**Hand-over after the visit: driverless rack carrier**

The customer makes wheeled storage racks and sells them through dealers. It wants a warehouse AGV that drives under a rack, lifts it and takes it away. Volume is 150 a year.

**The rack (fixed)**
- It stands on castors. Its legs are at least 820 mm apart.
- Two runners, L100x50x6 (EN 10056), have their undersides 618 mm above the floor. Their short legs hang down at the outside, 750 mm apart inside.
- Each runner has two notches, 50 mm wide and 660 mm apart.
- Rack and goods weigh up to 500 kg, centred up to 400 mm above the runners and within 50 mm of the middle.
- People park racks up to 20 mm out of line sideways. Pushing a full one sideways takes up to 500 N.

**What it must do**
- Bring the rack to within 5 mm of the middle sideways and hold it within 15 mm lengthwise.
- Raise it at least 25 mm off the floor, in 10 s or less. It must not sink when power fails.
- Travel at 1 m/s laden, over floors up to 10 mm out of level under any one wheel.
- Stay within 1,350 mm long and 300 kg.
- Run 5 hours on a charge from a 48 V system, with no more than 2,200 W installed.
- Charge at docks with two contacts, 44 mm apart and 125 mm above the floor.

**Where and who**
- Dry halls, 5 to 40 °C, with people walking in the aisles. ISO 3691-4 applies.
- One person must be able to set down a stranded rack and push the vehicle clear.
- Dealers do the repairs. They must be able to change the battery and the wheel-motor controllers without taking the lifting gear off.

**Our means:** cutting, folding, welding, machining, printing and coating in house or nearby, with regular suppliers for castings, mouldings, extrusions, gears, springs, rubber, electronics and standard machine parts.

---

**What the rack dictates**

The runners' undersides are at 618 mm, so I put the lowered pads at 588. The lift then needs 30 mm to reach the rack and 30 more to carry it clear: 60 mm of stroke. The hanging legs end at 574 mm. Whatever stands higher must pass between them with the rack 20 mm aside, so within 355 mm of the middle.

The nominal vehicle mass is 250 kg. My sum of the pieces comes nearer 272 kg, and I use that for loads: 772 kg laden, centred about 790 mm up with the rack raised. The lift carries 4.9 kN of rack and about 0.8 kN of its own frame. If the load stands on the four corner pads and is 50 mm off centre both ways, the worst corner takes about 1,600 N.

**A low base with a tall lift on top**

The base holds wheels, battery and most of the electrics, from 30 to 268 mm. A 30 mm gap above it gives the laser scanners their view. The lifting module stands on four posts and comes off as one unit.

| Choice | Option at the brief's limits | Verdict |
|---|---|---|
| Wheels | Sprung drive wheels on a stiff frame: springs set for 1,000 N each would carry 2,000 N of the empty vehicle's 2,670 N | Too little left on the castors |
| | Three rockers, no springs | Chosen: wheel load follows the load carried |
| Lift | Scissor with 500 mm arms, starting at 8°: 5.7 kN / tan 8° = 41 kN of thrust | Too much thrust for a short stroke |
| | Hydraulic rams | Seals leak, so the load sinks unless it is locked |
| | Four screws on one chain | Chosen: 1.4 kN each, self-locking |
| Centring | Fixed deck with tapered pins: drags the rack over the pads, up to 0.2 × 4,900 = 980 N | Wears the pads |
| | Two rails that spread before the lift | Chosen: the rack rolls, 500 N |

**Three pins under the frame**

Each drive wheel shares a rocker with the front castor of its side. Both rear castors stand on a beam that rocks across the vehicle. The frame rests on three pivot pins, so an uneven floor cannot twist it.

- **Wheel load.** The pivots lie 200 mm ahead of the axle. The wheels get (320 − 200)/320 × 390/590 = 25% of the weight, plus that of their own drives: about 1,000 N each.
- **Torque.** At 0.6 m/s², 772 kg needs 463 N, and rolling about 150 N: 31 N m per wheel. Each 750 W servo on a 25:1 gearhead gives 2.39 × 25 × 0.9 = 54 N m. The tyres hold 0.6 × 1,000 × 0.1 = 60 N m.
- **Braking.** The brakes stop the laden vehicle at about 1.9 m/s². The rear castors stay down to about 2.6, or 2.2 with the load 50 mm forward.
- **Rear beam.** A stop from reverse in a bend puts about 2,450 N on each rear castor. At the hub hole that gives 2,450 × 235 / 6,290 mm³ = 92 MPa in S355.

**Lifting and holding**

A 400 W servo turns four Tr26x5 screws through 25:1 and a chain at 18:15, so 30:1 in all. The thrust is 2π × 1.27 × 30 × 0.85 × 0.3 / 0.005 = 12 kN, against 5.7. At 100 rpm the lift moves 8.3 mm/s. The lead angle of 3.9° locks the screws, so the load hangs on neither chain nor brake. Four 25 mm posts in bronze bushes take the side loads.

The plate under the screws is only 6 mm thick, so 4 x 58 mm ribs run beside them from post to post.

**Rails that find the rack**

Drawn in, the pads reach 337 mm from the middle. They spread until their edges push the hanging legs to 375 mm each side, ease back 3 mm, and only then does the lift rise. One 90 W worm gearmotor turns a right-hand and a left-hand Tr16x4 screw, rated at 1,250 N per rail against 500. The pads' outer halves fall away at 5° to clear the runners' root fillets. Pins of 26 mm rise into the 50 mm notches, which leaves 12 mm each way.

The rails overhang the lift frame, so a roller carries each end. The 30 x 30 x 2.5 arm under it sees 1,600 × 95 / 2,330 mm³ = 65 MPa.

**Keeping people safe**

Two scanners look all round, and two cameras watch the floor below their plane. A guard bar on the lift has 40 mm of stroke. From 0.25 m/s it takes 6 mm to trip, 13 mm to react in 50 ms and 16 mm to brake: 35 mm. The low bumpers have only 10 mm, so where they alone protect, speed is held to 0.08 m/s. Shutters 2 mm under the deck's notches, where the rails move, keep fingers out there.

**Pieces and processes**

At 150 a year I want no moulds or forming dies. Most pieces are cut from sheet, plate or tube.

| Pieces | Material | Process, and what it asks |
|---|---|---|
| Floor, bulkheads, nose plates, middle frame | S235 | Laser, fold, weld; screw and guide seats faced 1 mm deep afterwards |
| Swing arms, rear beam | S355, 15 mm | Plasma; seats milled, hubs reamed after welding |
| Lift beams, end frames, rail beams | S235 section and flat bar | Sawn and drilled; lift beams faced and tapped after welding; rivet nuts in thin walls |
| Rails; pads | S355, 8 mm; S235, 5 mm | Laser; pad slopes milled |
| Covers, hood | DC01, 1.5 mm | Laser, fold, powder coat |
| Top cover, belly plate, chain guard | Aluminium 5052, 1.5 mm | Laser, flat |
| Bearing housings, pivot pins, bumper pins | C45, 42CrMo4, stainless 303 | Turned |
| Chain slides, charging block, nose blocks | Acetal | Sawn or milled |

**Bought parts and wiring**

Drives, castors, lead screws, linear guides, sensors and controllers are catalogue parts. The battery is a 48 V, 40 Ah lithium iron phosphate pack of 23 kg. Lead would weigh roughly twice that and use up most of the mass margin.

Motor cables have slack loops at the rockers. One keyed plug joins module and base. Four cables hang in free loops to the lift, over 80 mm from the chain.

**Assembly and service**

1. Weld and coat the frames.
2. Pin in the side rockers from below, then fit the rear electrics, the rear rocker, the front electrics, battery, covers and bumpers.
3. Build the module on a bench, lower it onto the posts, bolt it and plug it in.
4. Fit side panels, hood and rails. Raise the rollers against the rail beams, then tighten the end frames.

The battery slides out to the right once the panel and one strap are off. The wheel-motor controllers share a plate that comes out through the nose, after side panels, front bumper and front cover.

**Check against the brief**

- **Payload 500 kg:** met on the sums above: thrust 12 kN against 5.7, rear beam 92 MPa against 355, arms 65 against 235; load test to follow.
- **Centring 5 mm, lengthwise 15 mm:** met sideways, 3 mm. Lengthwise the pins allow 12 mm, but the vehicle must stop within 12 mm of the notches, which is still to be tested.
- **Rack 20 mm aside:** met, with 18 mm left beside the drawn-in pads.
- **Legs 820 mm apart:** met, with 32 mm left at the stop button when the rack is 20 mm aside.
- **Raise 25 mm in 10 s:** met, 30 mm in 7.2 s.
- **No sinking:** met by the screws' lead angle, 3.9° against a friction angle of about 5.9° (greased bronze, 0.1).
- **1 m/s laden:** met, 1.2 m/s at 115 rpm.
- **Floor 10 mm out:** met, 16 mm at either kind of rocker.
- **Length 1,350 mm:** met, 1,198 mm over the screw heads.
- **Mass 300 kg:** met on the estimate of 272 kg, with 28 kg to spare; to be weighed before release.
- **48 V, 2,200 W:** met, 2 × 750 + 400 + 90 + 156 for controls = 2,146 W.
- **5 hours:** to be tested; 1.92 kWh allows 384 W on average, drained flat. Controls take 156 W and laden rolling at 1 m/s 150 W before losses, so the trips per hour must be worked in first.
- **Dock contacts:** met, 44 mm apart at 125 mm.
- **ISO 3691-4; 5 to 40 °C:** to be tested.
- **Stranded rack:** to be tested. A 13 mm spanner sets it down in six turns and takes the lift to the bottom in twelve, with the pins clear of the notches; releasing the brakes needs a separate 24 V hand pack, which isn't in the model yet. The rails stay spread, 3 mm from each hanging leg, so the test must show that the vehicle doesn't jam.
- **Dealer service:** met for battery and wheel-motor controllers, whose 316 mm plate passes the 328 mm nose window. Three small electronic units under the hood need rails and hood off.

Weak spots that stay open:
- Laden, the frame leans 2° onto a stop above about 1.9 m/s² sideways, or 1.5 with the load 50 mm aside, so the controller corners at 0.6. A stop from reverse in such a bend has to be worked out; if it leans the frame too, the controller must take it slower.
- Pushing a full rack aside takes about as much as the empty vehicle's tyres hold (2 × 405 × 0.6 = 486 N), so the vehicle may shift instead of the rack. The pads centre it either way, but the customer must say whether a shift of up to 20 mm is allowed.

design.py (build123d, millimetres) builds the pieces and their assembly, and ends with product, the parts list, where each made piece names the folder of its shop programs. Its other words: bodies: what moves as one, the first standing still; joins: how the copies of a body hold; joints: a tree, each at 0 in the pose drawn; stops: copies that meet at the end of a range; couples: gears, screws, belts and cables; followers: pushed along until they touch; rolls: how it runs on the floor; springs: their two ends; cables: drawn only; order: each copy with the way it comes from, and how far; show: about six seconds of the product at work; along: threaded on before the wire is fixed; carries: the load of its use; yearly: how many are made in a year; spec: the ratings, loads, sizes and flows of such a product; drives: what moves each axis; tools: tool points with their payload. Part 1 of 5:

FILE: design.py
"""Two-tier lifting AGV: differential drive on two rockers, a self-locking screw lift, and two load rails that spread under a rack to centre it before it is lifted.

X runs toward the guard bar, Y to the left, Z up. It stands with the lift down and the rails out.
"""

import math
from functools import cache

from build123d import *


# ---------------------------------------------------------------- sizes

# Base skin
END_X, SIDE_Y, BASE_TOP = 475, 348, 268
CORNER_X, CORNER_Y, TOP_CHAMFER = 56, 45, 10
SKIN, RIM, SIDE_RIM, SEAM_X, SEAM = 1.5, 50, 25, 363, 1
HANDLE_X, HANDLE_Z, HANDLE_W, HANDLE_H, HANDLE_SLOT, HANDLE_SLOT_Z = -222, 161, 60, 162, (12, 140), 165
PANEL_SCREW_ZS, PANEL_STAY = (105, 200), 60  # two screws in the handle's slot free a side panel
TONGUE, TONGUE_LAP, TONGUE_ZS = (36, 70), 14, (195, 105)  # a side panel and the front cover each reach behind the other
NOSE_SCREW_X, NOSE_SCREW_YS, TOP_SCREW_XS = 437, (70, 170), (-390, -130, 130, 390)
BUTTON_HOLE, OPERATOR_Z, OPERATOR_YS = 22.3, 200, (112, 56, 0, -56, -112)  # IEC 60947 22 mm operators, sunk behind the rear bumper's whole stroke
CONTROL_PLATE, CONTROL_Z, CONTROL_SCREWS, CONTROL_WINDOW = (376, 160, 4), 170, (352, 130), (290, 60)
FUSE_Y, FUSE_BOX, FUSE_LID, FUSE_SCREWS, FUSE_STUD, FUSE_BARREL = 114, (64, 34, 40), (66, 40, 10), 80, 18, 46  # the main fuses lie under a lid in the rear cover, beside the charging block
HARNESS, HARNESS_WINDOW, HARNESS_SCREWS, HARNESS_PITCH, ANTENNA = (130, -85), (30, 92), 118, 11, (385, 120)

# Chassis
FLOOR_Z, FLOOR_T, FLOOR_END_Y, FLOOR_REAR_Y, FLOOR_BRIDGE = 32, 5, 143, 275, 44
WHEEL_WELL, BELLY_SCREW_Y, BELLY_LAP = (-106, 56), 120, 14
BULKHEAD_X, FRAME_TOP, CABLE_WAY = 262, 265, (160, 70, 26)
PORTAL, SERVICE_WINDOW, SERVICE_Z = (330, 178), (328, 154), 161  # the ways through bulkheads and nose plates by which the electrics are changed
TOP_RAIL, FRAME_Y = (50, 50, 3), 235  # posts, rockers and casters all stand in the planes of the two top rails
NOSE_X, NOSE_Y, NOSE_T = 460, 205, 5
POST, POST_D, POST_PILOT = (339, FRAME_Y), 35, (16, 12)
FLOOR_TOP, SKIRT_Z, RAIL_UNDER = FLOOR_Z + FLOOR_T, FLOOR_Z - SKIN, FRAME_TOP - TOP_RAIL[1]
INSIDE_Y, OUTSIDE_Y = FRAME_Y - TOP_RAIL[0] / 2, FRAME_Y + TOP_RAIL[0] / 2

# Casters
CASTER, CASTER_HOLES, CASTER_H, CASTER_D, TRAIL = (355, FRAME_Y), (80, 60), 130, 100, 35
CASTER_PLATE = (100, 80, 10)

# Drive wheels. Each shares a rocker with the front caster of its side, so the two wheels bear 27% of vehicle and load: 1000 N each when laden, which puts down 60 N m
# at a friction of 0.6. The frame tips about the pivots, so they lie low and well forward: with 500 kg centred 400 over the raised pads, the rear casters stay down
# to 2.6 m/s2, and to 2.2 with it 50 forward. The brakes, 2.4 N m each, stop the laden vehicle at 1.9 m/s2, and the tyres pass no more than 2.3
WHEEL_D, WHEEL_W, TRACK, WHEEL_RATIO = 200, 50, 580, 25
ARM_T, ARM_BOSS, ARM_SWING, PIVOT_X, PIVOT_Z = 15, 68, 2.9, 200, 66
PIVOT_D, PIVOT_SEAT, PIVOT_HUB, BUSH_L, BUSH_FLANGE, LUG_T, CLIP_PLAY = 20, 25, (40, 44), 16, 2.6, 8, 0.5
BUSH_PRESS = 0.06  # the bush is turned this much over size, inside and out, and closes up in its seat
GEARHEAD_SPIGOT, GEARHEAD_PCD, WHEEL_PCD, WHEEL_FACE = 90, 110, 56, 70
BUFFER, BUFFER_XS = (30, 40), (PIVOT_X - 120, PIVOT_X + 120)
AXLE_Z = WHEEL_D / 2

# Rear rocker. Both rear casters stand on a beam that rocks across the vehicle, on a third pivot like the other two. The frame rests on these three pins alone,
# so an uneven floor neither twists it nor takes load off a drive wheel
ROCKER_X, ROCKER_Z, ROCKER_SWING = -POST[0], 170, 2  # it hangs from a cross rail between the rear posts
ROCKER_WAIST, ROCKER_HORN_YS, ROCKER_LUG_W, SWIVEL_ROOM = (190, 40), (220, 262), 52, 196

# Bumpers and guard bar
BUMPER_X, BUMPER_Y, BUMPER_END, BUMPER_Z, BUMPER_H, BUMPER_T = 497, 303, (445, 340), 59, 58, 3
GUARD_X, GUARD_Y, GUARD_RETURN, GUARD_Z, GUARD_H, GUARD_T = 620, 311, 41, 405, 64, 6
PIN_Y, PIN_D, BUMP, GUARD_STROKE = 170, 12, 10, 40
PIN_SHOULDER_D, PIN_BUSH_L, PIN_BUSH_FLANGE, PIN_BUSH_PCD, SWITCH_REACH = 15, 30, 6, 32, 34
GUARD_SWITCH_X, GUARD_SWITCH_LIFT, SWITCH_ROLLER_D, PIN_CONE = 470, 4, 8, (3, 30)  # the cone on each guard pin's tail works a switch, which then rides on the pin
PIN_SPIGOT, PIN_PLAY = 9, 0.6  # the bars rock on their pins, so a blow at one end still reaches the switch
GUARD_PLAY, GUARD_SLOT = 2, 1.8  # the guard bar rocks 7 degrees in its slots, so either pin makes its whole stroke alone, free of any moment

# Middle frame
MID_X, MID_BOTTOM, MID_TOP, MID_T, MID_SKIRT_T, MID_CORNER, MID_RADIUS = 465, 298, 366, 6, 2, 42, 22
LIGHT_L = 480
INNER_GUARD = (360.5, 331.5, 70)  # telescopes inside the hood
RIB_T, RIB_H, CORNER_BORE, POST_HOLE = 4, 58, 19, 14  # the posts' pilots and screws have 1.5 of play all round, for the two welded frames
SCANNER, SCANNER_BOTTOM, SCANNER_BRACKET_T = (408, -292), 272, 12
DOWEL_SEAT, DOWEL_HOLE = 3.98, 4.1  # 4 mm dowels: pressed into the bracket, sliding in the plate
CAMERA_X, CAMERA_Z, CAMERA_TILT, CAMERA_WINDOW = 455, 331, 25, (96, 34)  # it watches the floor under the scanners' plane
STOP_Z, REAR_STOP_Y = 329, 265  # the stop buttons face outward, clear of a carried rack: on the front left corner, and on the right of the rear
DRIVER_HOLE, CABLE_WINDOW = 12, (460, 60, 285)
CHAIN_GUARD_DROP, CHAIN_SLIDE, CHAIN_SLIDE_SCREWS = 60, (260, 26, 12), 200

# Lift. Its Tr26x5 screws have a lead angle of 3.9 degrees and lock themselves, so the load doesn't hang on chain or brake
STROKE, OVERRUN, LEAD, GEARHEAD_RATIO = 60, 3, 5, 25
SCREW_X, SCREW_Y, SCREW_D, GUIDE_Y, GUIDE_D, GUIDE_SPIGOT, GUIDE_PLAY = 283, 180, 26, 265, 25, 20, 0.12
FACING, HOUSING_SEAT, GUIDE_SEAT = 1, 96, 46  # plate and beams are faced this deep after welding
BEARING = (20, 47, 28)  # a matched pair of 7204
HOUSING_SPIGOT, HOUSING_PCD, HOUSING_H, CAP_PCD, CAP_T = 56, 80, 33, 58, 5
NUT_D, NUT_PCD, NUT_FLANGE, GUIDE_BUSH_L, GUIDE_BUSH_FLANGE, WASHER_T = 40, 51, 12, 60, 8, 4
PITCH, ROLLER_LINK_D, SCREW_TEETH, MOTOR_TEETH, SPROCKET_Z, SPROCKET_L, TOOTH_W = 12.7, 8.51, 18, 15, 330, 28, 7.2  # ISO 606 08B-1
MOTOR_X, MOTOR_AXIS, MOTOR_PLATE_T, MOTOR_SLOTS, MOTOR_PCD, TENSION_H, TENSION_T = -127, 64, 6, (80, 120), 80, 24, 10  # 182 links of chain
BEAM, BEAM_Y, BEAM_Z = (80, 100, 6), 324, 432
TIE, TIE_Y, TRAY, TRAY_Z, TRAY_T = (4, 96), 215, (110, 630), 480, 6
LIMIT_X, LIMIT_ZS, LIMIT_SLOT = 222, (440, 497), 8  # both switches sense the lift beam's lower edge, and are set in slots
WINDING_HEX, WINDING_SCREW, WINDING_HOLE = (13, 50), 2, 22  # a hexagon under the rear right screw: a ratchet spanner in the scanners' gap lowers a stalled load with 8 N m
MID_UNDER, SEAT_Z, BEAM_TOP = MID_TOP - MID_T, MID_TOP - FACING, BEAM_Z + BEAM[1] - 2 * FACING
RIB_Z, BEAM_MIDDLE = MID_UNDER - RIB_H, (BEAM_Z + BEAM_TOP) / 2

# Hood
HOOD_X, HOOD_Y, HOOD_BOTTOM, DECK_Z, HOOD_T = 364, 335, 369, 571.5, 1.5
OPENING, OPENING_Y, GREASE_HOLE, HOOD_SCREW_Y = (102, 48), 176, 20, 89
NOTCH_Y, NOTCH_W, SLOT_W = 245, 170, 24
SHUTTER_T, SHUTTER_GAP, SHUTTER_LAP = 2, 2, 6  # shutters and risers ride close under notches and slots, so no finger gets below the deck
SHUTTER_PLAY = 0.4  # a shutter slips over its nut bracket before it is welded
END_SLOT_Y, END_SLOT_W, END_SLOT_TOP = 270, 36, 524  # behind the uprights, for their bosses and cables

# Rails. The rack is a trolley on castors, with two runners L100x50x6 (EN 10056) 30 over the lowered pads, whose flanges hang down 750 apart. The rails go under it drawn in,
# and spread unloaded until the pads' edges have rolled it to the middle from up to 25 aside. They ease off the flanges, and only then is it lifted, with the whole width
# of each pad under a runner
RAIL_Y, RAIL_W, RAIL_T, RAIL_Z, RAIL_REAR, RAIL_FRONT, RAIL_NOSE_W = 300, 75, 8, 575, -533, 565, 61
PAD, PAD_X, PAD_T, PAD_SCREWS, MID_PLATE, MID_SCREWS = (144, 70), 440, 5, (70, 326), (132, 72), (45, 319)
JAW_Y, RACK_WIDTH, JAW_EASE = 377, 750, 3
PAD_SLOPE = (35, 5)  # width and degrees: the pads' outer halves fall away, which clears the runners' root fillets
RACK_PIN, RACK_PIN_H = (330, 316), 9  # they rise into notches in the runners, 50 wide, and keep the rack within 12 of the middle lengthwise
RAIL_BEAM, RAIL_BEAM_Y, ROOT_PLATE, NOSE_SCREW_XS = (70, 30, 2.5), 303, (5, 45), (492, 508)  # each beam lies on its roller over the whole travel
RAIL_TRAVEL, RAIL_LEAD, RAIL_SCREW_Z, CROSS_PIN_Y = 40, 4, 540, 32
TRACK_Y, TRACK_SIZE, TRACK_HOLES, TRACK_SUNK = 270, (42, 120, 15), (24, 60), 5.3  # size 27 wide linear guide; beside the rollers it bears 45 of its 420 N m in roll and 75 of 170 in pitch
CARRIAGE_Y, CARRIAGE_H, CARRIAGE_HOLES, RISER_YS, RISER_T, RISER_SUNK = 293, 27, (46, 32), (299, 319), 11, 6.5
DRIVER_Y, DRIVER_T, DRIVER_Z, RAIL_NUT_PCD = 290, 5, 497, 32
RAIL_GEARBOX_HOLES, LOAD_SENSOR_X, RAIL_SWITCH_X = (44, 32), 40, 35
COVER_YS, COVER_W, COVER_H, COVER_LIP, COVER_FOOT = (46, 210), 29, 68, 23, 15  # a cover over each lead screw keeps the cables off it
RAIL_TOP, RAIL_CENTRING = RAIL_Z + RAIL_T, JAW_Y - RACK_WIDTH / 2

# End frames: they are bolted to the lift beams and rise with them. The bolts are tightened last of all, with the rollers raised against the rails' beams
UPRIGHT, UPRIGHT_X, UPRIGHT_TOP, END_Y = (20, 30), 380, 526, 277
FOOT_H, END_BOSS_D, END_BOSS_ZS, END_BOLT_HOLE = 25, 20, (450, 508), 10  # an upright ends in foam, which can't crush a finger
END_ARM, END_ARM_Z, END_ARM_TIP = (30, 30, 2.5), 476, 572
UPPER_CROSS, UPPER_CROSS_X, LOWER_CROSS, LOWER_CROSS_X, PLUG_T = (40, 30, 2.5), 485, (80, 40, 2.5), 500, 3
ROLLER_D, ROLLER_L, ROLLER_X, ROLLER_SPAN, ROLLER_BRACKET_T, ROLLER_SCREWS = 30, 143, 485, 152, 5, 106
FORK_PLAY = 0.5  # a roller's axle drops into the cut and coated fork of its bracket, and lies on the bottom
KEY_HOLE = 10  # a long 6 mm key reaches the upper bolt under the roller, through both ears of its bracket
ROLLER_Z, UPRIGHT_Z = RAIL_Z - RAIL_BEAM[1] - ROLLER_D / 2, HOOD_BOTTOM + FOOT_H
DOCK_SENSOR_Y, HANGER_T, HANGER_SCREW_YS = 150, 5, (-110, 0, 110)
LOWER_CROSS_Z = END_ARM_Z - (END_ARM[1] + LOWER_CROSS[1]) / 2
HANGER_X = LOWER_CROSS_X + LOWER_CROSS[0] / 2 + HANGER_T

# Electrics
BATTERY, BATTERY_X, TRAY_SHEET = (150, 512, 170), -183, 2  # with the right panel and its strap off, it slides out of its socket to the right
STRAP, STRAP_X, STRAP_FOOT, STRAP_SCREWS = (90, 5), -191, 40, 44
FOAM, FOAM_X, FOAM_Z = (30, 140, 6), -201, 125
BATTERY_SOCKET, BATTERY_SOCKET_X, BATTERY_SOCKET_Z, BATTERY_SOCKET_SCREWS = (24, 64), -171, 150, 88
CHARGE_Z, CHARGE_BLOCK, CONTACT_Y, CHARGE_SCREW_Y, CHARGE_SCREW_SUNK = 125, (120, 40, 22), 22, 50, 7
# Drives, board and controllers stand on one plate. With the front cover off and two screws out, it is drawn forward, lifted over the sill and taken out through the nose.
PLATE_X, PLATE_XS, PLATE_Y, PLATE_T = 159, (68, 250, 408), 158, 6
PLATE_SCREWS, PLATE_STUDS, STUD_D = [(398, 76), (398, -76)], [(76, 31), (76, -70)], 7  # its rear edge slides under the heads of two DIN 923 screws
BOARD, BOARD_AT, BOARD_T, BOARD_LIFT, HEADER_H = (150, 100), (PLATE_X, -46), 1.6, 10, 9
BOARD_HOLES = [(x, y) for x in (-70, 0, 70) for y in (-45, 45)]
BOARD_PLUGS = {"supply": (-58, -34), "module": (-38, -34), "safety": (-18, -34), "controller": (2, -34), "stop": (50, -34),
               "release": (-60, 34), "left brake": (-42, 34), "right brake": (-22, 34), "lift brake": (-2, 34), "charge": (18, 34), "signals": (48, 34)}
PLATE_TOP = FLOOR_TOP + PLATE_T
EAR, EAR_T = 7, 3
# Cased units: length, width, height, and the sockets along the top
CASES = {
    "Servo drive": (140, 45, 110, (-55, -33, -11, 11, 33, 55)),
    "Power block": (110, 34, 40, (-45, -27, -9, 9, 27, 45)),
    "Minus bar": (60, 20, 25, (-21, -7, 7, 21)),
    "Contactor": (50, 46, 70, (-16, 0, 16)),
    "Converter": (130, 60, 40, (-45, 45)),
    "Vehicle controller": (136, 100, 55, (-56, -40, -24, -8, 8, 24, 40, 56)),
    "Safety controller": (120, 45, 110, (-48, -32, -16, 0, 16, 32, 48)),
    "Radio": (90, 30, 70, (-25, 25)),
    "Gyro": (40, 34, 14, (0,)),
    "Sensor hub": (130, 30, 22, (-54, -36, -18, 0, 18, 36, 54)),
    "Safety gateway": (150, 30, 22, (-64, -48, -32, -16, 0, 16, 32, 48, 64)),
    "Rail controller": (84, 44, 22, (-35, -21, -7, 7, 21, 35)),
}
# Where they stand: piece, x, y, degrees about z
ON_PLATE = [("Servo drive", PLATE_X, 134, 0), ("Servo drive", PLATE_X, -134, 0), ("Servo drive", PLATE_X, 79, 0), ("Power block", PLATE_X, 31, 0),
            ("Vehicle controller", 335, 60, 90), ("Safety controller", 333, -110, 0), ("Radio", 333, -50, 0)]
ON_FLOOR = [("Converter", -295, -62, 90), ("Minus bar", -305, 80, 90), ("Contactor", -376, 66, 0), ("Contactor", -376, 12, 0), ("Contactor", -376, -60, 0), ("Gyro", 0, 0, 0)]
ON_MIDDLE = [("Sensor hub", 213, -125, 90), ("Safety gateway", 213, 125, 90)]
ON_TRAY = [("Rail controller", -33, 102, 90)]
# Four cables hang in loops to the lift, between glands in a fixed plate and in the drive tray, over 80 from the chain
LOOP_YS, LOOP_XS, LOOP_PLATE, LOOP_POST_X, LOOP_Z = (60, 82, 104, 126), (122, 42), (76, 94, 5), 172, 398
GLAND_D, GLAND_PITCH, CLIP_REACH = 12, 1.5, 6

# Metric screws: pitch, clearance hole, cap head, button head, countersunk head
THREAD = {3: 0.5, 4: 0.7, 5: 0.8, 6: 1, 8: 1.25, 10: 1.5}
CLEAR = {3: 3.4, 4: 4.5, 5: 5.5, 6: 6.6, 8: 9, 10: 11}
CAP_HEAD = {3: (5.5, 2.5), 4: (7, 3), 5: (8.5, 4), 6: (10, 5), 8: (13, 6), 10: (16, 8)}
BUTTON_HEAD = {5: (9.5, 2.75, 3), 6: (10.5, 3.3, 4)}
SINK, M12_HOLE = 2.24, 12.5
RIVET_NUT = {5: (7, 9.5), 6: (9, 12)}  # hole and length; they give thin walls their threads

UP, DOWN, FRONT, BACK, LEFT, RIGHT = (0, 0, 1), (0, 0, -1), (1, 0, 0), (-1, 0, 0), (0, 1, 0), (0, -1, 0)
CUT = Mode.SUBTRACT
STANDING = (Align.CENTER, Align.CENTER, Align.MIN)
HALF_TURN = Rot(0, 0, 180)


# ---------------------------------------------------------------- features


def corners(x, y):
    return [(x, y), (-x, y), (-x, -y), (x, -y)]


def grid(size, x=0, y=0):
    return [(x + u, y + v) for u, v in corners(size[0] / 2, size[1] / 2)]


def circle_of(pcd, count, start=45, x=0, y=0):
    return [(x + pcd / 2 * math.cos(a), y + pcd / 2 * math.sin(a)) for a in (math.radians(start + k * 360 / count) for k in range(count))]


def facing(x, y, z, way=UP, across=None):
    """A plane at a point, whose z points the given way."""
    return Plane((x, y, z), across or (LEFT if way[0] else FRONT), way)


def level(z, way=UP):
    return facing(0, 0, z, way)


def block(x0, x1, y0, y1, z0, z1, mode=Mode.ADD):
    with Locations(((x0 + x1) / 2, (y0 + y1) / 2, (z0 + z1) / 2)):
        Box(abs(x1 - x0), abs(y1 - y0), abs(z1 - z0), mode=mode)


def disc(d, z0, z1, points=((0, 0),), plane=Plane.XY, mode=Mode.ADD):
    with Locations(*[plane.location * Pos(x, y, min(z0, z1)) for x, y in points]):
        Cylinder(d / 2, abs(z1 - z0), align=STANDING, mode=mode)


def slab(length, width, z0, z1, radius=0.0, points=((0, 0),), plane=Plane.XY, mode=Mode.ADD):
    """A rectangular pad or window with round corners."""
    with BuildSketch(plane.offset(z0)) as outline:
        with Locations(*points):
            RectangleRounded(length, width, radius) if radius else Rectangle(length, width)
    extrude(outline.sketch, z1 - z0, mode=mode)


def prism(points, z0, z1, radius=0.0, plane=Plane.XY, mode=Mode.ADD):
    with BuildSketch(plane.offset(z0)) as outline:
        Polygon(*points, align=None)
        if radius:
            fillet(outline.vertices(), radius)
    extrude(outline.sketch, z1 - z0, dir=plane.z_dir, mode=mode)


def hexagon(across_flats, z0, z1, mode=Mode.ADD):
    with BuildSketch(level(z0)) as outline:
        RegularPolygon(across_flats / 2, 6, major_radius=False)
    extrude(outline.sketch, z1 - z0, mode=mode)


def revolved(profile, mode=Mode.ADD):
    """A body of revolution about z, from (radius, z) points."""
    with BuildSketch(Plane.XZ) as section:
        Polygon(*profile, align=None)
    revolve(section.sketch, Axis.Z, mode=mode)


def stepped(z, *steps, lead=0.5):
    """A turned shaft from z upward through (diameter, length) steps, with a lead-in on every outer corner."""
    profile, sizes = [(0, z)], [0, *(d for d, _ in steps), 0]
    for before, (d, length), after in zip(sizes, steps, sizes[2:]):
        r, edge = d / 2, lambda other: min(lead, (d - other) / 4)
        profile += [(r - edge(before), z), (r, z + edge(before))] if d > before else [(r, z)]
        z += length
        profile += [(r, z - edge(after)), (r - edge(after), z)] if d > after else [(r, z)]
    revolved([*profile, (0, z)])


def bored(d, mouth, floor, lead=0.5):
    """A bore along z from its mouth, with a lead-in there."""
    way = math.copysign(lead, floor - mouth)
    revolved([(0, mouth), (d / 2 + lead, mouth), (d / 2, mouth + way), (d / 2, floor), (0, floor)], CUT)


def holes(d, plane, points, depth):
    disc(d, 0, -depth, points, plane, CUT)


def sunk(size, plane, points, depth):
    """Countersunk clearance holes for ISO 10642 screws."""
    holes(CLEAR[size], plane, points, depth)
    high = (SINK * size - CLEAR[size]) / 2
    with Locations(*[plane.location * Pos(x, y, -high) for x, y in points]):
        Cone(CLEAR[size] / 2, SINK * size / 2, high, align=STANDING, mode=CUT)


def tapped(size, plane, points, depth):
    """Blind tapped holes: the thread, three pitches of core hole, and the drill's point."""
    core, deep = round(size - THREAD[size] + 0.01, 1), depth + 3 * THREAD[size]
    holes(size, plane, points, depth)
    holes(core, plane, points, deep)
    point = core / 2 / math.tan(math.radians(59))
    with Locations(*[plane.location * Pos(x, y, -deep - point) for x, y in points]):
        Cone(0, core / 2, point, align=STANDING, mode=CUT)


def inset(path, by):
    """The path moved to its left, corner for corner."""
    ways = [(Vector(b) - Vector(a)).normalized() for a, b in zip(path, path[1:])]
    normals = [Vector(-w.Y, w.X) for w in ways]
    moved = [Vector(p) + (a + b) * (by / (1 + a.dot(b))) for p, a, b in zip(path, normals[:1] + normals, normals + normals[-1:])]
    return [(p.X, p.Y) for p in moved]


def folded(path, t, radius, z0, z1, plane=Plane.XY, mode=Mode.ADD):
    """Sheet of thickness t that lies to the left of a path, with bends of the given inner radius."""
    inner = inset(path, t)
    with BuildSketch(plane.offset(z0)) as section:
        Polygon(*path, *inner[::-1], align=None)
        for k in range(1, len(path) - 1):
            turns_left = (Vector(path[k]) - Vector(path[k - 1])).cross(Vector(path[k + 1]) - Vector(path[k])).Z > 0
            for corner, r in ((path[k], radius + t * turns_left), (inner[k], radius + t * (not turns_left))):
                fillet(section.vertices().sort_by_distance(Vector(corner))[0], r)
    return extrude(section.sketch, z1 - z0, dir=plane.z_dir, mode=mode)


def box_tube(size, length, plane):
    """Hollow section (width, height, wall), centred on the plane's origin and running along its z."""
    width, height, wall = size
    slab(width, height, -length / 2, length / 2, 2 * wall, plane=plane)
    slab(width - 2 * wall, height - 2 * wall, -length / 2, length / 2, wall, plane=plane, mode=CUT)


def ear_holes(units, x0=0):
    """Where the screws of cased units go."""
    return [(x - x0 + u, y + v) for name, x, y, turn in units for u, v in circle_of(CASES[name][0] + 2 * EAR, 2, turn)]


ALONG_X, ALONG_Y = facing(0, 0, 0, FRONT), facing(0, 0, 0, RIGHT)  # their own x, y are the product's y, z and x, z
NOSE_SCREWS = [p for y in NOSE_SCREW_YS for p in corners(NOSE_SCREW_X, y)]
BELLY_POINTS = [(x, side * BELLY_SCREW_Y) for x in (WHEEL_WELL[0] - BELLY_LAP / 2, WHEEL_WELL[1] + BELLY_LAP / 2) for side in (1, -1)]
STRAP_POINTS = [(side * STRAP_SCREWS / 2, FRAME_TOP - TOP_RAIL[1] / 2) for side in (1, -1)]
STAY_POINTS = [(HANDLE_X - STRAP_X, z) for z in PANEL_SCREW_ZS]
HARNESS_POINTS = [(0, side * HARNESS_SCREWS / 2) for side in (1, -1)]
BOARD_POINTS = [(BOARD_AT[0] + x, BOARD_AT[1] + y) for x, y in BOARD_HOLES]
PIN_POINTS = [(PIN_Y, 0), (-PIN_Y, 0)]


# ---------------------------------------------------------------- chassis


def make_floor_plate():
    """The drive units come up through its two wells, and its edges are cut back where the rear casters swivel and rock."""
    (rear, front), end = WHEEL_WELL, BULKHEAD_X + FLOOR_T
    with BuildPart() as floor:
        slab(2 * (NOSE_X - NOSE_T), 2 * FLOOR_END_Y, 0, FLOOR_T)
        disc(SWIVEL_ROOM, 0, FLOOR_T, [(-CASTER[0], side * CASTER[1]) for side in (1, -1)], mode=CUT)
        block(front, end, -INSIDE_Y, INSIDE_Y, 0, FLOOR_T)
        block(-end, rear, -FLOOR_REAR_Y, FLOOR_REAR_Y, 0, FLOOR_T)
        slab(front - rear, 2 * FLOOR_REAR_Y - FLOOR_BRIDGE, 0, FLOOR_T, 12, [((front + rear) / 2, side * FLOOR_REAR_Y) for side in (1, -1)], mode=CUT)
        slab(110, 440, 0, FLOOR_T, 15, [(BATTERY_X, 0)], mode=CUT)
        slab(130, 270, 0, FLOOR_T, 15, [(PLATE_X, 0)], mode=CUT)
        slab(STRAP_FOOT + 1, STRAP[1] + 0.6, 0, FLOOR_T, 0, [(STRAP_X, side * (OUTSIDE_Y + STRAP[1] / 2)) for side in (1, -1)], mode=CUT)
        top = level(FLOOR_T)
        holes(5, top, PLATE_SCREWS + PLATE_STUDS + BELLY_POINTS, FLOOR_T)
        holes(4, top, ear_holes(ON_FLOOR), FLOOR_T)
    return floor.part


def make_belly_plate():
    rear, front = WHEEL_WELL
    with BuildPart() as plate:
        slab(front - rear + 2 * BELLY_LAP, 2 * INSIDE_Y - 10, 0, SKIN, 8, [((front + rear) / 2, 0)])
        holes(CLEAR[5], level(SKIN), BELLY_POINTS + ear_holes(ON_FLOOR[-1:]), SKIN)  # the middle two clear the tips of the gyro's screws
    return plate.part


def make_bulkhead():
    high, (way_y, way_w, way_h) = FRAME_TOP - FLOOR_TOP, CABLE_WAY
    with BuildPart() as wall:
        block(-INSIDE_Y, INSIDE_Y, 0, high, 0, FLOOR_T)
        slab(way_w, 2 * way_h, 0, FLOOR_T, 10, [(way_y, high), (-way_y, high)], mode=CUT)
        slab(PORTAL[0], 2 * PORTAL[1], 0, FLOOR_T, 10, mode=CUT)
    return wall.part


def make_top_rail():
    width, high, wall = TOP_RAIL
    with BuildPart() as rail:
        box_tube(TOP_RAIL, 2 * (NOSE_X - NOSE_T), ALONG_X)
        holes(RIVET_NUT[5][0], level(high / 2), [(x, 0) for x in TOP_SCREW_XS], wall)
        holes(RIVET_NUT[5][0], ALONG_Y.offset(width / 2), [(STRAP_X + x, 0) for x, _ in STRAP_POINTS], width)
        holes(RIVET_NUT[6][0], level(-high / 2, DOWN), [(x, 0) for x in BUFFER_XS], wall)
    return rail.part


def pin_guide_holes(face, t):
    """Seats of two pin bushes, in a plate that carries a bumper."""
    holes(21.5, face, PIN_POINTS, t)
    holes(4, face, [p for y, _ in PIN_POINTS for p in circle_of(PIN_BUSH_PCD, 4, x=y)], t)


def make_nose_plate():
    """Its two ears close the ends of the top rails."""
    high, root = FRAME_TOP - FLOOR_Z, FRAME_TOP - FLOOR_Z - 3 * NOSE_T
    half = [(NOSE_Y - 5, 0), (NOSE_Y - 5, 110), (OUTSIDE_Y, 170), (OUTSIDE_Y, high), (INSIDE_Y, high), (INSIDE_Y, root)]
    with BuildPart() as nose:
        prism(half + [(-y, z) for y, z in half[::-1]], -NOSE_T, 0, plane=ALONG_X)
        folded([(0, root), (0, high), (-40, high)], NOSE_T, NOSE_T, -NOSE_Y, NOSE_Y, ALONG_Y)
        bumper = facing(0, 0, BUMPER_Z - FLOOR_Z, FRONT)
        pin_guide_holes(bumper, NOSE_T)
        holes(M12_HOLE, bumper, [(0, 0)], NOSE_T)
        slab(*SERVICE_WINDOW, 0, -NOSE_T, 5, [(0, SERVICE_Z - FLOOR_Z)], ALONG_X, CUT)
        holes(5, ALONG_X, grid(CONTROL_SCREWS, y=CONTROL_Z - FLOOR_Z), NOSE_T)
        holes(5, level(high), [(x - NOSE_X, y) for x, y in NOSE_SCREWS if x > 0], NOSE_T)
    return nose.part


def make_caster_plate():
    length, width, t = CASTER_PLATE
    with BuildPart() as plate:
        slab(length, width, 0, t, 8)
        holes(8, level(t), grid(CASTER_HOLES), t)
    return plate.part


def make_cross_rail():
    """A driver reaches the contactors' front screws through its holes."""
    width, high, _ = TOP_RAIL
    with BuildPart() as rail:
        box_tube(TOP_RAIL, 2 * INSIDE_Y, ALONG_Y)
        holes(DRIVER_HOLE, level(high / 2), [(x, y) for x, y in ear_holes(ON_FLOOR, ROCKER_X) if abs(x) < width / 2], high)
    return rail.part


def make_rocker_lug():
    """Flat, with the pivot at its origin; it laps the side of the cross rail."""
    half, top = ROCKER_LUG_W / 2, FRAME_TOP - 12 - ROCKER_Z
    with BuildPart() as lug:
        prism([(-half, -half), (half, -half), (half, top), (-half, top)], 0, LUG_T, 10)
        holes(PIVOT_D, level(LUG_T), [(0, 0)], LUG_T)
    return lug.part


def make_pivot_lug():
    """Flat, with the pivot at its origin; it laps the side of a top rail."""
    foot, top = FLOOR_TOP - PIVOT_Z, FRAME_TOP - 12 - PIVOT_Z
    with BuildPart() as lug:
        prism([(-28, foot), (28, foot), (28, top), (-70, top), (-70, RAIL_UNDER - PIVOT_Z)], 0, LUG_T, 5)
        holes(PIVOT_D, level(LUG_T), [(0, 0)], LUG_T)
    return lug.part


def make_post():
    high, (pilot, long) = RIB_Z - FRAME_TOP, POST_PILOT
    with BuildPart() as post:
        stepped(0, (POST_D, high), (pilot, long), lead=1.5)
        tapped(10, level(high + long), [(0, 0)], 28)
    return post.part


# ---------------------------------------------------------------- base covers


def end_path(x0, x1, y, cut_x, cut_y):
    """Plan of a cover that wraps one end, with its corners cut off."""
    return [(x0, -y), (x1 - cut_x, -y), (x1, cut_y - y), (x1, y - cut_y), (x1 - cut_x, y), (x0, y)]


def rim_path(z, rim=RIM):
    """Section of the covers' top edge from height z up; the outer face lies at 0."""
    return [(0, z), (0, BASE_TOP - TOP_CHAMFER), (-TOP_CHAMFER, BASE_TOP), (-rim, BASE_TOP)]


def make_right_panel():
    """Its outer face lies at y = 0 and looks to +y."""
    half = SEAM_X - SEAM / 2
    with BuildPart() as panel:
        folded([(-SIDE_RIM, SKIRT_Z), *rim_path(SKIRT_Z, SIDE_RIM)], SKIN, SKIN, -half, half, ALONG_X)
        slab(HANDLE_W, HANDLE_H, 0, SKIN, 4, [(-HANDLE_X, HANDLE_Z)], ALONG_Y, CUT)
    return panel.part


def make_left_panel():
    with BuildPart() as panel:
        add(mirror(make_right_panel(), Plane.YZ, mode=Mode.PRIVATE))
    return panel.part


def make_tongue():
    with BuildPart() as tongue:
        slab(*TONGUE, 0, SKIN, 6)
    return tongue.part


def make_handle_plate():
    with BuildPart() as plate:
        slab(HANDLE_W + 16, HANDLE_H + 16, 0, SKIN, 4)
        slab(*HANDLE_SLOT, 0, SKIN, 5, [(0, HANDLE_SLOT_Z - HANDLE_Z)], mode=CUT)
    return plate.part


CUP_DEPTH, CUP_POINTS = SIDE_Y - 3 * SKIN - OUTSIDE_Y - STRAP[1] - PANEL_STAY, [(0, HANDLE_SLOT_Z - z) for z in PANEL_SCREW_ZS]


def make_handle_cup():
    with BuildPart() as cup:
        folded([(-32, 0), (-16, 0), (-16, CUP_DEPTH), (16, CUP_DEPTH), (16, 0), (32, 0)], SKIN, SKIN, -HANDLE_H / 2 + 4, HANDLE_H / 2 - 4, ALONG_Y)
        holes(CLEAR[6], level(CUP_DEPTH + SKIN), CUP_POINTS, SKIN)
    return cup.part


def end_cover_blank():
    """An end cover; its outer face lies at x = 0. The rim is folded on each facet and meets the next in a mitre."""
    path = end_path(SEAM_X + SEAM / 2 - END_X, 0, SIDE_Y, CORNER_X, CORNER_Y)
    root, relief, mitre_gap = BASE_TOP - TOP_CHAMFER - 3.5, 1.6, 0.3
    folded(path, SKIN, SKIN, SKIRT_Z, root)
    ways = [(Vector(b) - Vector(a)).normalized() for a, b in zip(path, path[1:])]
    slopes = [0, *(math.tan(math.radians(a.get_angle(b) / 2)) for a, b in zip(ways, ways[1:])), 0]
    for a, b, way, first, last in zip(path, path[1:], ways, slopes, slopes[1:]):
        length = math.dist(a, b)
        rim = folded(rim_path(root), SKIN, SKIN, 0, -length, Plane(a, (way.Y, -way.X, 0), -way), Mode.PRIVATE)
        edge = lambda s: [(relief, -1), (relief, (relief - mitre_gap) / s), (mitre_gap + (RIM + 1) * s, RIM + 1)] if s else [(0, -1), (0, RIM + 1)]
        with BuildSketch(Plane((*a, root - 1), way, UP)) as mitred:
            Polygon(*[(length - u, v) for u, v in edge(last)], *edge(first)[::-1], align=None)
        add(rim & extrude(mitred.sketch, RIM, mode=Mode.PRIVATE))
    way = ways[1]
    start, out = Vector(path[1]) + way * 26, Vector(way.Y, -way.X) * 5
    near = [(p.X, p.Y) for p in (start - out, start + out)] + [(20, (start + out).Y)]
    prism(near + [(x, -y) for x, y in near[::-1]], SKIRT_Z, BUMPER_Z + BUMPER_H / 2 + 2, mode=CUT)  # the bumper slides in here
    holes(CLEAR[5], level(BASE_TOP), [(x - END_X, y) for x, y in NOSE_SCREWS if x > 0], SKIN)


def make_front_cover():
    with BuildPart() as cover:
        end_cover_blank()
    return cover.part


def make_rear_cover():
    with BuildPart() as cover:
        end_cover_blank()
        slab(*CONTROL_WINDOW, 0, -SKIN, 8, [(0, OPERATOR_Z)], ALONG_X, CUT)
        slab(FUSE_LID[0] + 4, FUSE_LID[1] + 4, 0, -SKIN, 5, [(-FUSE_Y, CHARGE_Z)], ALONG_X, CUT)
        slab(CHARGE_BLOCK[0] + 4, CHARGE_BLOCK[1] + 4, 0, -SKIN, 8, [(0, CHARGE_Z)], ALONG_X, CUT)
    return cover.part


CHARGE_POINTS, FUSE_POINTS = [(CHARGE_SCREW_Y, 0), (-CHARGE_SCREW_Y, 0)], [(FUSE_SCREWS / 2, 0), (-FUSE_SCREWS / 2, 0)]
OPERATOR_POINTS, CHARGE_AT, FUSE_AT = [(y, CONTROL_Z - OPERATOR_Z) for y in OPERATOR_YS], (0, CONTROL_Z - CHARGE_Z), (FUSE_Y, CONTROL_Z - CHARGE_Z)


def make_control_plate():
    """Its y points down. All that it carries, fuses too, is worked from outside, through the rear cover."""
    length, width, t = CONTROL_PLATE
    with BuildPart() as plate:
        slab(length, width, 0, t, 6)
        slab(78, 30, 0, t, 8, [CHARGE_AT], mode=CUT)
        slab(FUSE_BOX[0] + 1, FUSE_BOX[1] + 1, 0, t, 3, [FUSE_AT], mode=CUT)
        holes(BUTTON_HOLE, level(t), OPERATOR_POINTS, t)
        holes(CLEAR[5], level(t), grid(CONTROL_SCREWS), t)
        holes(5, facing(*CHARGE_AT, t), CHARGE_POINTS, t)
        holes(4, facing(*FUSE_AT, t), FUSE_POINTS, t)
    return plate.part


TOP_SCREWS = [(x, side * FRAME_Y) for side in (1, -1) for x in TOP_SCREW_XS]


def make_top_cover():
    half = end_path(0, END_X - 16, SIDE_Y - 16, CORNER_X - 9, CORNER_Y - 7)[1:-1]
    with BuildPart() as cover:
        prism(half + [(-x, -y) for x, y in half], 0, SKIN, 5)
        top = level(SKIN)
        holes(POST_D + 12, top, corners(*POST), SKIN)
        holes(CLEAR[5], top, TOP_SCREWS, SKIN)
        holes(CLEAR[6], top, NOSE_SCREWS, SKIN)
        slab(*HARNESS_WINDOW, 0, SKIN, 3, [HARNESS], mode=CUT)
        holes(RIVET_NUT[5][0], facing(*HARNESS, SKIN), HARNESS_POINTS, SKIN)
        holes(M12_HOLE, top, [ANTENNA], SKIN)
    return cover.part


# ---------------------------------------------------------------- bumpers and guard bar

BUMPER_PATH = [(BUMPER_END[0] - BUMPER_X, -BUMPER_END[1]), (0, -BUMPER_Y), (0, BUMPER_Y), (BUMPER_END[0] - BUMPER_X, BUMPER_END[1])]
BUMPER_GAP = BUMPER_X - BUMPER_T - NOSE_X - PIN_BUSH_FLANGE
GUARD_GAP = GUARD_X - GUARD_T - HANGER_X - PIN_BUSH_FLANGE
BUMPER_SPRING = dict(wire=1.4, outer=19, active_coils=5, free_length=38, fitted_length=BUMPER_GAP)
GUARD_SPRING = dict(wire=1.5, outer=20, active_coils=9, free_length=86, fitted_length=GUARD_GAP)
SWITCH_LUG_Y = PIN_Y - PIN_D / 2 + GUARD_SWITCH_LIFT - SWITCH_REACH
GUARD_TAIL = HANGER_X + PIN_BUSH_FLANGE - GUARD_SWITCH_X - 0.5


def make_bumper_face():
    with BuildPart() as face:
        folded(BUMPER_PATH, BUMPER_T, BUMPER_T, -BUMPER_H / 2, BUMPER_H / 2)
        holes(PIN_SPIGOT + PIN_PLAY, ALONG_X, PIN_POINTS, BUMPER_T)
    return face.part


def make_bumper_rib():
    with BuildPart() as rib:
        with BuildSketch() as outline:
            Polygon(*inset(BUMPER_PATH, BUMPER_T), align=None)
            fillet(outline.vertices().group_by(Axis.X)[-1], BUMPER_T)
        extrude(amount=BUMPER_T)
        block(-60, NOSE_X + BUMP + 2 - BUMPER_X, -BUMPER_Y - 12, BUMPER_Y + 12, 0, BUMPER_T, CUT)
        block(-60, -38, -SIDE_Y, SIDE_Y, 0, BUMPER_T, CUT)
    return rib.part


def make_bumper_rubber():
    with BuildPart() as rubber:
        folded(inset(BUMPER_PATH, -BUMPER_T), BUMPER_T, 2 * BUMPER_T, -BUMPER_H / 2, BUMPER_H / 2)
        holes(15, ALONG_X.offset(BUMPER_T), PIN_POINTS, BUMPER_T)
    return rubber.part


def make_guard_bar():
    tip = GUARD_Y + GUARD_RETURN
    with BuildPart() as bar:
        folded([(-GUARD_RETURN, -tip), (0, -GUARD_Y), (0, GUARD_Y), (-GUARD_RETURN, tip)], GUARD_T, GUARD_T, -GUARD_H / 2, GUARD_H / 2)
        with BuildSketch(ALONG_X):
            with Locations(*[(side * (PIN_Y + GUARD_SLOT / 2), 0) for side in (1, -1)]):
                SlotCenterToCenter(GUARD_SLOT, PIN_SPIGOT + PIN_PLAY)
        extrude(amount=-GUARD_T, mode=CUT)
    return bar.part


def make_switch_lug():
    with BuildPart() as lug:
        block(-14, 26, -14, LOWER_CROSS_Z - LOWER_CROSS[1] / 2 - GUARD_Z, -NOSE_T, 0)
        holes(M12_HOLE, Plane.XY, [(0, 0)], NOSE_T)
    return lug.part


def make_guard_hanger():
    rise = LOWER_CROSS_Z - GUARD_Z
    with BuildPart() as hanger:
        prism([(-198, -26), (198, -26), (198, rise + 12), (-198, rise + 12)], 0, HANGER_T, 6)
        pin_guide_holes(level(HANGER_T), HANGER_T)
        holes(CLEAR[5], level(HANGER_T), [(y, rise) for y in HANGER_SCREW_YS], HANGER_T)
    return hanger.part


def pin_ends(length):
    """The groove takes a DIN 6799 clip, and the bar is screwed to the far end. z = 0 is the bush's face."""
    revolved([(5, -PIN_BUSH_L), (7, -PIN_BUSH_L), (7, -PIN_BUSH_L - 1.3), (5, -PIN_BUSH_L - 1.3)], CUT)
    tapped(6, level(length), [(0, 0)], 14)


def make_bumper_pin():
    """Its shoulder guides the spring and ends the travel."""
    with BuildPart() as pin:
        stepped(-PIN_BUSH_L - 5, (PIN_D, PIN_BUSH_L + 5 + BUMP), (PIN_SHOULDER_D, BUMPER_GAP - BUMP - PIN_PLAY), (PIN_SPIGOT, BUMPER_T + PIN_PLAY), lead=0.3)
        pin_ends(BUMPER_GAP + BUMPER_T)
    return pin.part


def make_guard_pin():
    tip, angle = PIN_CONE
    cone = (PIN_D - tip) / 2 / math.tan(math.radians(angle))
    with BuildPart() as pin:
        stepped(-GUARD_TAIL, (PIN_D, GUARD_TAIL + GUARD_GAP - GUARD_PLAY), (PIN_SPIGOT, GUARD_T + GUARD_PLAY), lead=0.3)
        revolved([(tip / 2, -GUARD_TAIL), (PIN_D, -GUARD_TAIL), (PIN_D, cone - GUARD_TAIL), (PIN_D / 2, cone - GUARD_TAIL)], CUT)
        pin_ends(GUARD_GAP + GUARD_T)
    return pin.part


def coil(sizes):
    with BuildPart() as spring:
        disc(sizes["outer"], 0, sizes["fitted_length"])
        disc(sizes["outer"] - 2 * sizes["wire"], 0, sizes["fitted_length"], mode=CUT)
    return spring.part


def make_bumper_spring():
    return coil(BUMPER_SPRING)


def make_guard_spring():
    return coil(GUARD_SPRING)


# ---------------------------------------------------------------- rockers

LUG_SPAN, PIVOT_AT, HUB_HOLE = TOP_RAIL[0] + 2 * LUG_T, (PIVOT_X, PIVOT_Z - AXLE_Z), PIVOT_HUB[0] + 0.2

def make_swing_arm():
    """Flat, with the axle at its origin; its nose rises over the front caster, and its top edge meets the two buffers."""
    seat, heel, tip = CASTER_H + CASTER_PLATE[2] - AXLE_Z, CASTER[0] - CASTER_PLATE[0] / 2 - 10, CASTER[0] + CASTER_PLATE[0] / 2 - 8
    with BuildPart() as arm:
        with BuildSketch(level(-ARM_T / 2)) as outline:
            Polygon((0, -ARM_BOSS), (PIVOT_X + 20, -ARM_BOSS), (heel, seat), (tip, seat), (tip, seat + 14), (BUFFER_XS[1] + BUFFER[0], ARM_BOSS), (0, ARM_BOSS), align=None)
            fillet(outline.vertices().filter_by_position(Axis.X, PIVOT_X, heel + 1), 15)
            Circle(ARM_BOSS)
            with Locations((146, 24)):
                SlotCenterToCenter(100, 42, mode=CUT)
        extrude(amount=ARM_T)
        bored(GEARHEAD_SPIGOT, ARM_T / 2, 0)
        bored(GEARHEAD_SPIGOT, -ARM_T / 2, 0)
        top = level(ARM_T / 2)
        holes(CLEAR[8], top, circle_of(GEARHEAD_PCD, 6, 0), ARM_T)
        holes(HUB_HOLE, top, [PIVOT_AT], ARM_T)
    return arm.part


def make_rocker_beam():
    """Flat, with the pivot at its origin; it stands on the rear caster plates, and its two horns meet the top rails at the ends of its swing."""
    (waist, depth), (root, tip) = ROCKER_WAIST, ROCKER_HORN_YS
    seat = CASTER_H + CASTER_PLATE[2] - ROCKER_Z
    horn = RAIL_UNDER - ROCKER_Z - round(OUTSIDE_Y * math.tan(math.radians(ROCKER_SWING)))
    half = [(tip, seat), (tip, horn), (root, horn), (waist, seat + depth), (PIVOT_HUB[0] / 2, -seat)]
    with BuildPart() as beam:
        prism(half + [(-y, z) for y, z in half[::-1]], -ARM_T / 2, ARM_T / 2, 5)
        holes(HUB_HOLE, level(ARM_T / 2), [(0, 0)], ARM_T)
    return beam.part


def make_pivot_hub():
    d, length = PIVOT_HUB
    with BuildPart() as hub:
        disc(d, -length / 2, length / 2)
        holes(PIVOT_SEAT, level(length / 2), [(0, 0)], length)
    return hub.part


def make_pivot_bush():
    with BuildPart() as bush:
        stepped(-BUSH_L, (PIVOT_SEAT + BUSH_PRESS, BUSH_L), (32, BUSH_FLANGE))
        bored(PIVOT_D + BUSH_PRESS, BUSH_FLANGE, -BUSH_L)
    return bush.part


def make_pivot_pin():
    shank = LUG_SPAN + CLIP_PLAY
    with BuildPart() as pin:
        stepped(-shank - 6, (16, 6), (PIVOT_D - 0.05, shank), (26, 4), lead=0.8)
        disc(18, -shank - 1.5, -shank, mode=CUT)  # the groove takes a DIN 6799 12 clip
        disc(12, -shank - 1.5, -shank)
    return pin.part


# ---------------------------------------------------------------- electrical mountings


def make_battery_tray():
    half = BATTERY[0] / 2 + 0.5 + TRAY_SHEET
    with BuildPart() as tray:
        folded([(-half, 20), (-half, 0), (half, 0), (half, 20)], TRAY_SHEET, TRAY_SHEET, -BATTERY[1] / 2, BATTERY[1] / 2, ALONG_Y)
    return tray.part


SOCKET_AT = (BATTERY_SOCKET_X - STRAP_X, BATTERY_SOCKET_Z)
SOCKET_POINTS = [(0, side * BATTERY_SOCKET_SCREWS / 2) for side in (1, -1)]


def make_battery_strap():
    """Flat; its foot stands in the floor. The left one carries the battery's socket, and in the right one that window is a grip."""
    width, t = STRAP
    with BuildPart() as strap:
        block(-width / 2, width / 2, FLOOR_TOP, FRAME_TOP - 12, 0, t)
        block(-STRAP_FOOT / 2, STRAP_FOOT / 2, FLOOR_Z, FLOOR_TOP, 0, t)
        slab(BATTERY_SOCKET[0] + 2, BATTERY_SOCKET[1] + 2, 0, t, 3, [SOCKET_AT], mode=CUT)
        holes(5, facing(*SOCKET_AT, t), SOCKET_POINTS, t)
        holes(6, level(t), STAY_POINTS, t)
        holes(CLEAR[5], level(t), STRAP_POINTS, t)
    return strap.part


def make_electrical_plate():
    """Its front is narrower, where the casters swivel; two slots in its rear edge take the studs."""
    rear, step, front = (x - PLATE_X for x in PLATE_XS)
    half = [(rear, PLATE_Y), (step, PLATE_Y), (step + PLATE_Y - FLOOR_END_Y, FLOOR_END_Y), (front, FLOOR_END_Y)]
    with BuildPart() as plate:
        prism([(x, -y) for x, y in half] + half[::-1], 0, PLATE_T, 6)
        with BuildSketch():
            with Locations(*[(rear, y) for _, y in PLATE_STUDS]):
                SlotCenterToCenter(2 * (PLATE_STUDS[0][0] - PLATE_XS[0]) + 2, STUD_D + 0.5)
        extrude(amount=PLATE_T, mode=CUT)
        top = level(PLATE_T)
        holes(CLEAR[5], top, [(x - PLATE_X, y) for x, y in PLATE_SCREWS], PLATE_T)
        holes(4, top, ear_holes(ON_PLATE, PLATE_X), PLATE_T)
        holes(3, top, [(x - PLATE_X, y) for x, y in BOARD_POINTS], PLATE_T)
    return plate.part


def make_interface_board():
    with BuildPart() as board:
        slab(*BOARD, 0, BOARD_T)
        holes(3.2, level(BOARD_T), BOARD_HOLES, BOARD_T)
    return board.part


CONTACT_POINTS = [(CONTACT_Y, 0), (-CONTACT_Y, 0)]
CONTACT_SUNK, CONTACT_HOLE, CONTACT_TAIL, CONTACT_KEY, CONTACT_KEY_HOLE = 5, 12.2, 6, 10.6, 4.2
CONTACT_NECK = CHARGE_BLOCK[2] - CONTACT_SUNK


def make_charging_block():
    length, width, high = CHARGE_BLOCK
    with BuildPart() as insulator:
        slab(length, width, 0, high, 7)
        top = level(high)
        holes(30.2, top, CONTACT_POINTS, CONTACT_SUNK)
        holes(CONTACT_HOLE, top, CONTACT_POINTS, high)
        holes(DOWEL_SEAT, top, [(x, CONTACT_KEY) for x, _ in CONTACT_POINTS], high)
        holes(10, top, CHARGE_POINTS, CHARGE_SCREW_SUNK)
        holes(CLEAR[5], top, CHARGE_POINTS, high)
    return insulator.part


def make_charging_contact():
    """A clip holds it and a dowel keeps it from turning; its tail stands out of the block, so the lug is clamped on copper alone."""
    shank, groove = CONTACT_NECK + CONTACT_TAIL, -CONTACT_NECK - 0.1
    with BuildPart() as contact:
        stepped(-shank, (12, shank), (30, 8))
        revolved([(5, groove), (7, groove), (7, groove - 1.3), (5, groove - 1.3)], CUT)
        tapped(6, level(-shank, DOWN), [(0, 0)], 14)
        holes(CONTACT_KEY_HOLE, level(0, DOWN), [(0, -CONTACT_KEY)], 4)
        with Locations((0, CONTACT_KEY, 4)):
            Cone(CONTACT_KEY_HOLE / 2, 0, CONTACT_KEY_HOLE / 2 / math.tan(math.radians(59)), align=STANDING, mode=CUT)
    return contact.part


# ---------------------------------------------------------------- middle frame

MID_PATH = end_path(SEAM_X, MID_X, SIDE_Y, MID_CORNER, MID_CORNER)
SKIRT_H = MID_TOP - MID_T - MID_BOTTOM
SCANNER_SCREWS, SCANNER_FIXINGS, SCANNER_DOWELS = [(10, 20), (10, -20)], [(10, 47), (10, 77)], [(-4, 62), (24, 62)]
MOTOR_POINTS = grid(MOTOR_SLOTS, MOTOR_X)
CHAIN_GUARD_POINTS = corners(255, 60) + [(-32, 185), (-32, -185)]
CAMERA_SCREWS = [(-52, 20), (-52, -20)]
CHAIN_UNDER = SPROCKET_Z - 4
SLIDE_POINTS = [(side * CHAIN_SLIDE_SCREWS / 2, 0) for side in (1, -1)]
LIMIT_POINTS = [(LIMIT_X - 26, 12), (LIMIT_X - 26, -12)]
LOOP_POSTS, LOOP_PLATE_AT = [(LOOP_POST_X, y) for y in (LOOP_YS[0], LOOP_YS[-1])], ((LOOP_XS[0] + LOOP_POST_X) / 2, (LOOP_YS[0] + LOOP_YS[-1]) / 2)
FIXED_GLANDS, MOVING_GLANDS = ([(x, y) for y in LOOP_YS] for x in LOOP_XS)
FRONT_STOP = facing(-MID_CORNER / 2, SIDE_Y - MID_CORNER / 2, STOP_Z - MID_BOTTOM, (1, 1, 0), UP)  # each on its own skirt
REAR_STOP = facing(0, REAR_STOP_Y, STOP_Z - MID_BOTTOM, FRONT)


def at_both_ends(points, x0=0, y0=0):
    return [(end * (x0 + x), end * (y0 + y)) for end in (1, -1) for x, y in points]


def make_middle_plate():
    """On its ribs, the rated load stresses it to 45 MPa and tilts the housings by under 2 mrad, half of what the lift nuts' play allows."""
    half, (cable_l, cable_w, cable_y) = MID_PATH[1:-1], CABLE_WINDOW
    with BuildPart() as plate:
        prism(half + [(-x, -y) for x, y in half], 0, MID_T, MID_RADIUS)
        slab(174, 444, 0, MID_T, 25, [(72, 0)], mode=CUT)  # under the hood; the module's plug and the chain are reached through these windows
        slab(175, 127, 0, MID_T, 25, [(-137, 158), (-137, -158)], mode=CUT)
        slab(92, 80, 0, MID_T, 20, [(MOTOR_X, 0)], mode=CUT)
        slab(cable_l, cable_w, 0, MID_T, 25, [(0, cable_y), (0, -cable_y)], mode=CUT)
        top = level(MID_T)
        for seat, spigot, y in ((HOUSING_SEAT, HOUSING_SPIGOT, SCREW_Y), (GUIDE_SEAT, GUIDE_SPIGOT, GUIDE_Y)):
            holes(seat, top, corners(SCREW_X, y), FACING)
            holes(spigot, top, corners(SCREW_X, y), MID_T)
        holes(POST_HOLE, top, corners(*POST), MID_T)
        holes(DRIVER_HOLE, top, NOSE_SCREWS, MID_T)  # over the end covers' screws
        holes(6, top, MOTOR_POINTS + CHAIN_GUARD_POINTS + LOOP_POSTS, MID_T)
        holes(6, top, [p for x, y in corners(SCREW_X, SCREW_Y) for p in circle_of(HOUSING_PCD, 4, x=x, y=y)], MID_T)
        holes(5, top, at_both_ends(SCANNER_FIXINGS, *SCANNER) + at_both_ends(CAMERA_SCREWS, CAMERA_X) + LIMIT_POINTS, MID_T)
        holes(DOWEL_HOLE, top, at_both_ends(SCANNER_DOWELS, *SCANNER), MID_T)
        holes(4, top, ear_holes(ON_MIDDLE), MID_T)
    return plate.part


def make_corner_boss():
    with BuildPart() as boss:
        disc(POST_D, 0, RIB_H)
        holes(CORNER_BORE, level(RIB_H), [(0, 0)], RIB_H)
    return boss.part


def rib(span):
    """Runs under the plate from boss to boss, right beside the lift screws and guides."""
    with BuildPart() as web:
        slab(span - POST_D, RIB_H, -RIB_T / 2, RIB_T / 2)
        holes(CLEAR[5], facing(0, CHAIN_UNDER - CHAIN_SLIDE[2] / 2 - RIB_Z - RIB_H / 2, RIB_T / 2), SLIDE_POINTS, RIB_T)
    return web.part


def make_long_rib():
    return rib(2 * POST[0])


def make_cross_rib():
    return rib(2 * POST[1])


def make_chain_slide():  # carries a free span of the chain; its back lies at y = 0
    length, width, high = CHAIN_SLIDE
    with BuildPart() as slide:
        block(-length / 2, length / 2, 0, width, -high / 2, high / 2)
        tapped(5, ALONG_Y, SLIDE_POINTS, 18)
    return slide.part


def make_side_skirt():
    with BuildPart() as skirt:
        slab(2 * SEAM_X - 2 * SEAM, SKIRT_H, 0, MID_SKIRT_T)
    return skirt.part


def end_skirt(stop):
    with BuildPart() as skirt:
        folded([(x - MID_X, y) for x, y in MID_PATH], MID_SKIRT_T, MID_RADIUS - MID_SKIRT_T, 0, SKIRT_H)
        slab(*CAMERA_WINDOW, 0, -MID_SKIRT_T, 4, [(0, CAMERA_Z - MID_BOTTOM)], ALONG_X, CUT)
        holes(BUTTON_HOLE, stop, [(0, 0)], MID_SKIRT_T)
    return skirt.part


def make_end_skirt():
    return end_skirt(FRONT_STOP)


def make_rear_skirt():
    return end_skirt(REAR_STOP)


def make_inner_guard():
    x, y, high = INNER_GUARD
    with BuildPart() as guard:
        folded([(x, SEAM / 2), (x, y), (-x, y), (-x, SEAM / 2)], MID_SKIRT_T, MID_SKIRT_T, 0, high)
    return guard.part


def make_chain_guard():  # closes the frame of ribs from below
    with BuildPart() as guard:
        slab(2 * POST[0] + RIB_T, 2 * POST[1] + RIB_T, 0, SKIN)
        holes(POST_D + 8, level(SKIN), corners(*POST), SKIN)
        slab(HARNESS_WINDOW[0] + 20, HARNESS_WINDOW[1] + 24, 0, SKIN, 5, [HARNESS], mode=CUT)
        holes(CLEAR[6], level(SKIN), CHAIN_GUARD_POINTS, SKIN)
        holes(WINDING_HOLE, level(SKIN), [corners(SCREW_X, SCREW_Y)[WINDING_SCREW]], SKIN)
    return guard.part


def make_scanner_bracket():
    with BuildPart() as bracket:
        slab(46, 116, 0, SCANNER_BRACKET_T, 8, [(10, 29)])
        top = level(SCANNER_BRACKET_T)
        holes(CLEAR[5], top, SCANNER_SCREWS + SCANNER_FIXINGS, SCANNER_BRACKET_T)
        holes(10, top, SCANNER_SCREWS, 6)
        holes(DOWEL_SEAT, top, SCANNER_DOWELS, SCANNER_BRACKET_T)
    return bracket.part


# ---------------------------------------------------------------- lift

BEARING_Z, SPIGOT_L = 3, MID_T - FACING - 0.5  # above and below the faced seats
GUIDE_TOP = BEAM_Z + STROKE + OVERRUN
RING_H = BEAM_Z - GUIDE_BUSH_L - 1 - SEAT_Z  # stops the lift 1 under its lowest place
MOTOR_PLATE_END = 80


def make_bearing_housing():
    with BuildPart() as housing:
        stepped(-SPIGOT_L, (HOUSING_SPIGOT - 0.05, SPIGOT_L), (94, 10), (68, HOUSING_H - 10))
        bored(BEARING[1], HOUSING_H, BEARING_Z, 0.8)
        disc(40, -SPIGOT_L, BEARING_Z, mode=CUT)
        holes(CLEAR[6], level(10), circle_of(HOUSING_PCD, 4), 10)
        tapped(4, level(HOUSING_H), circle_of(CAP_PCD, 4, 0), 10)
    return housing.part
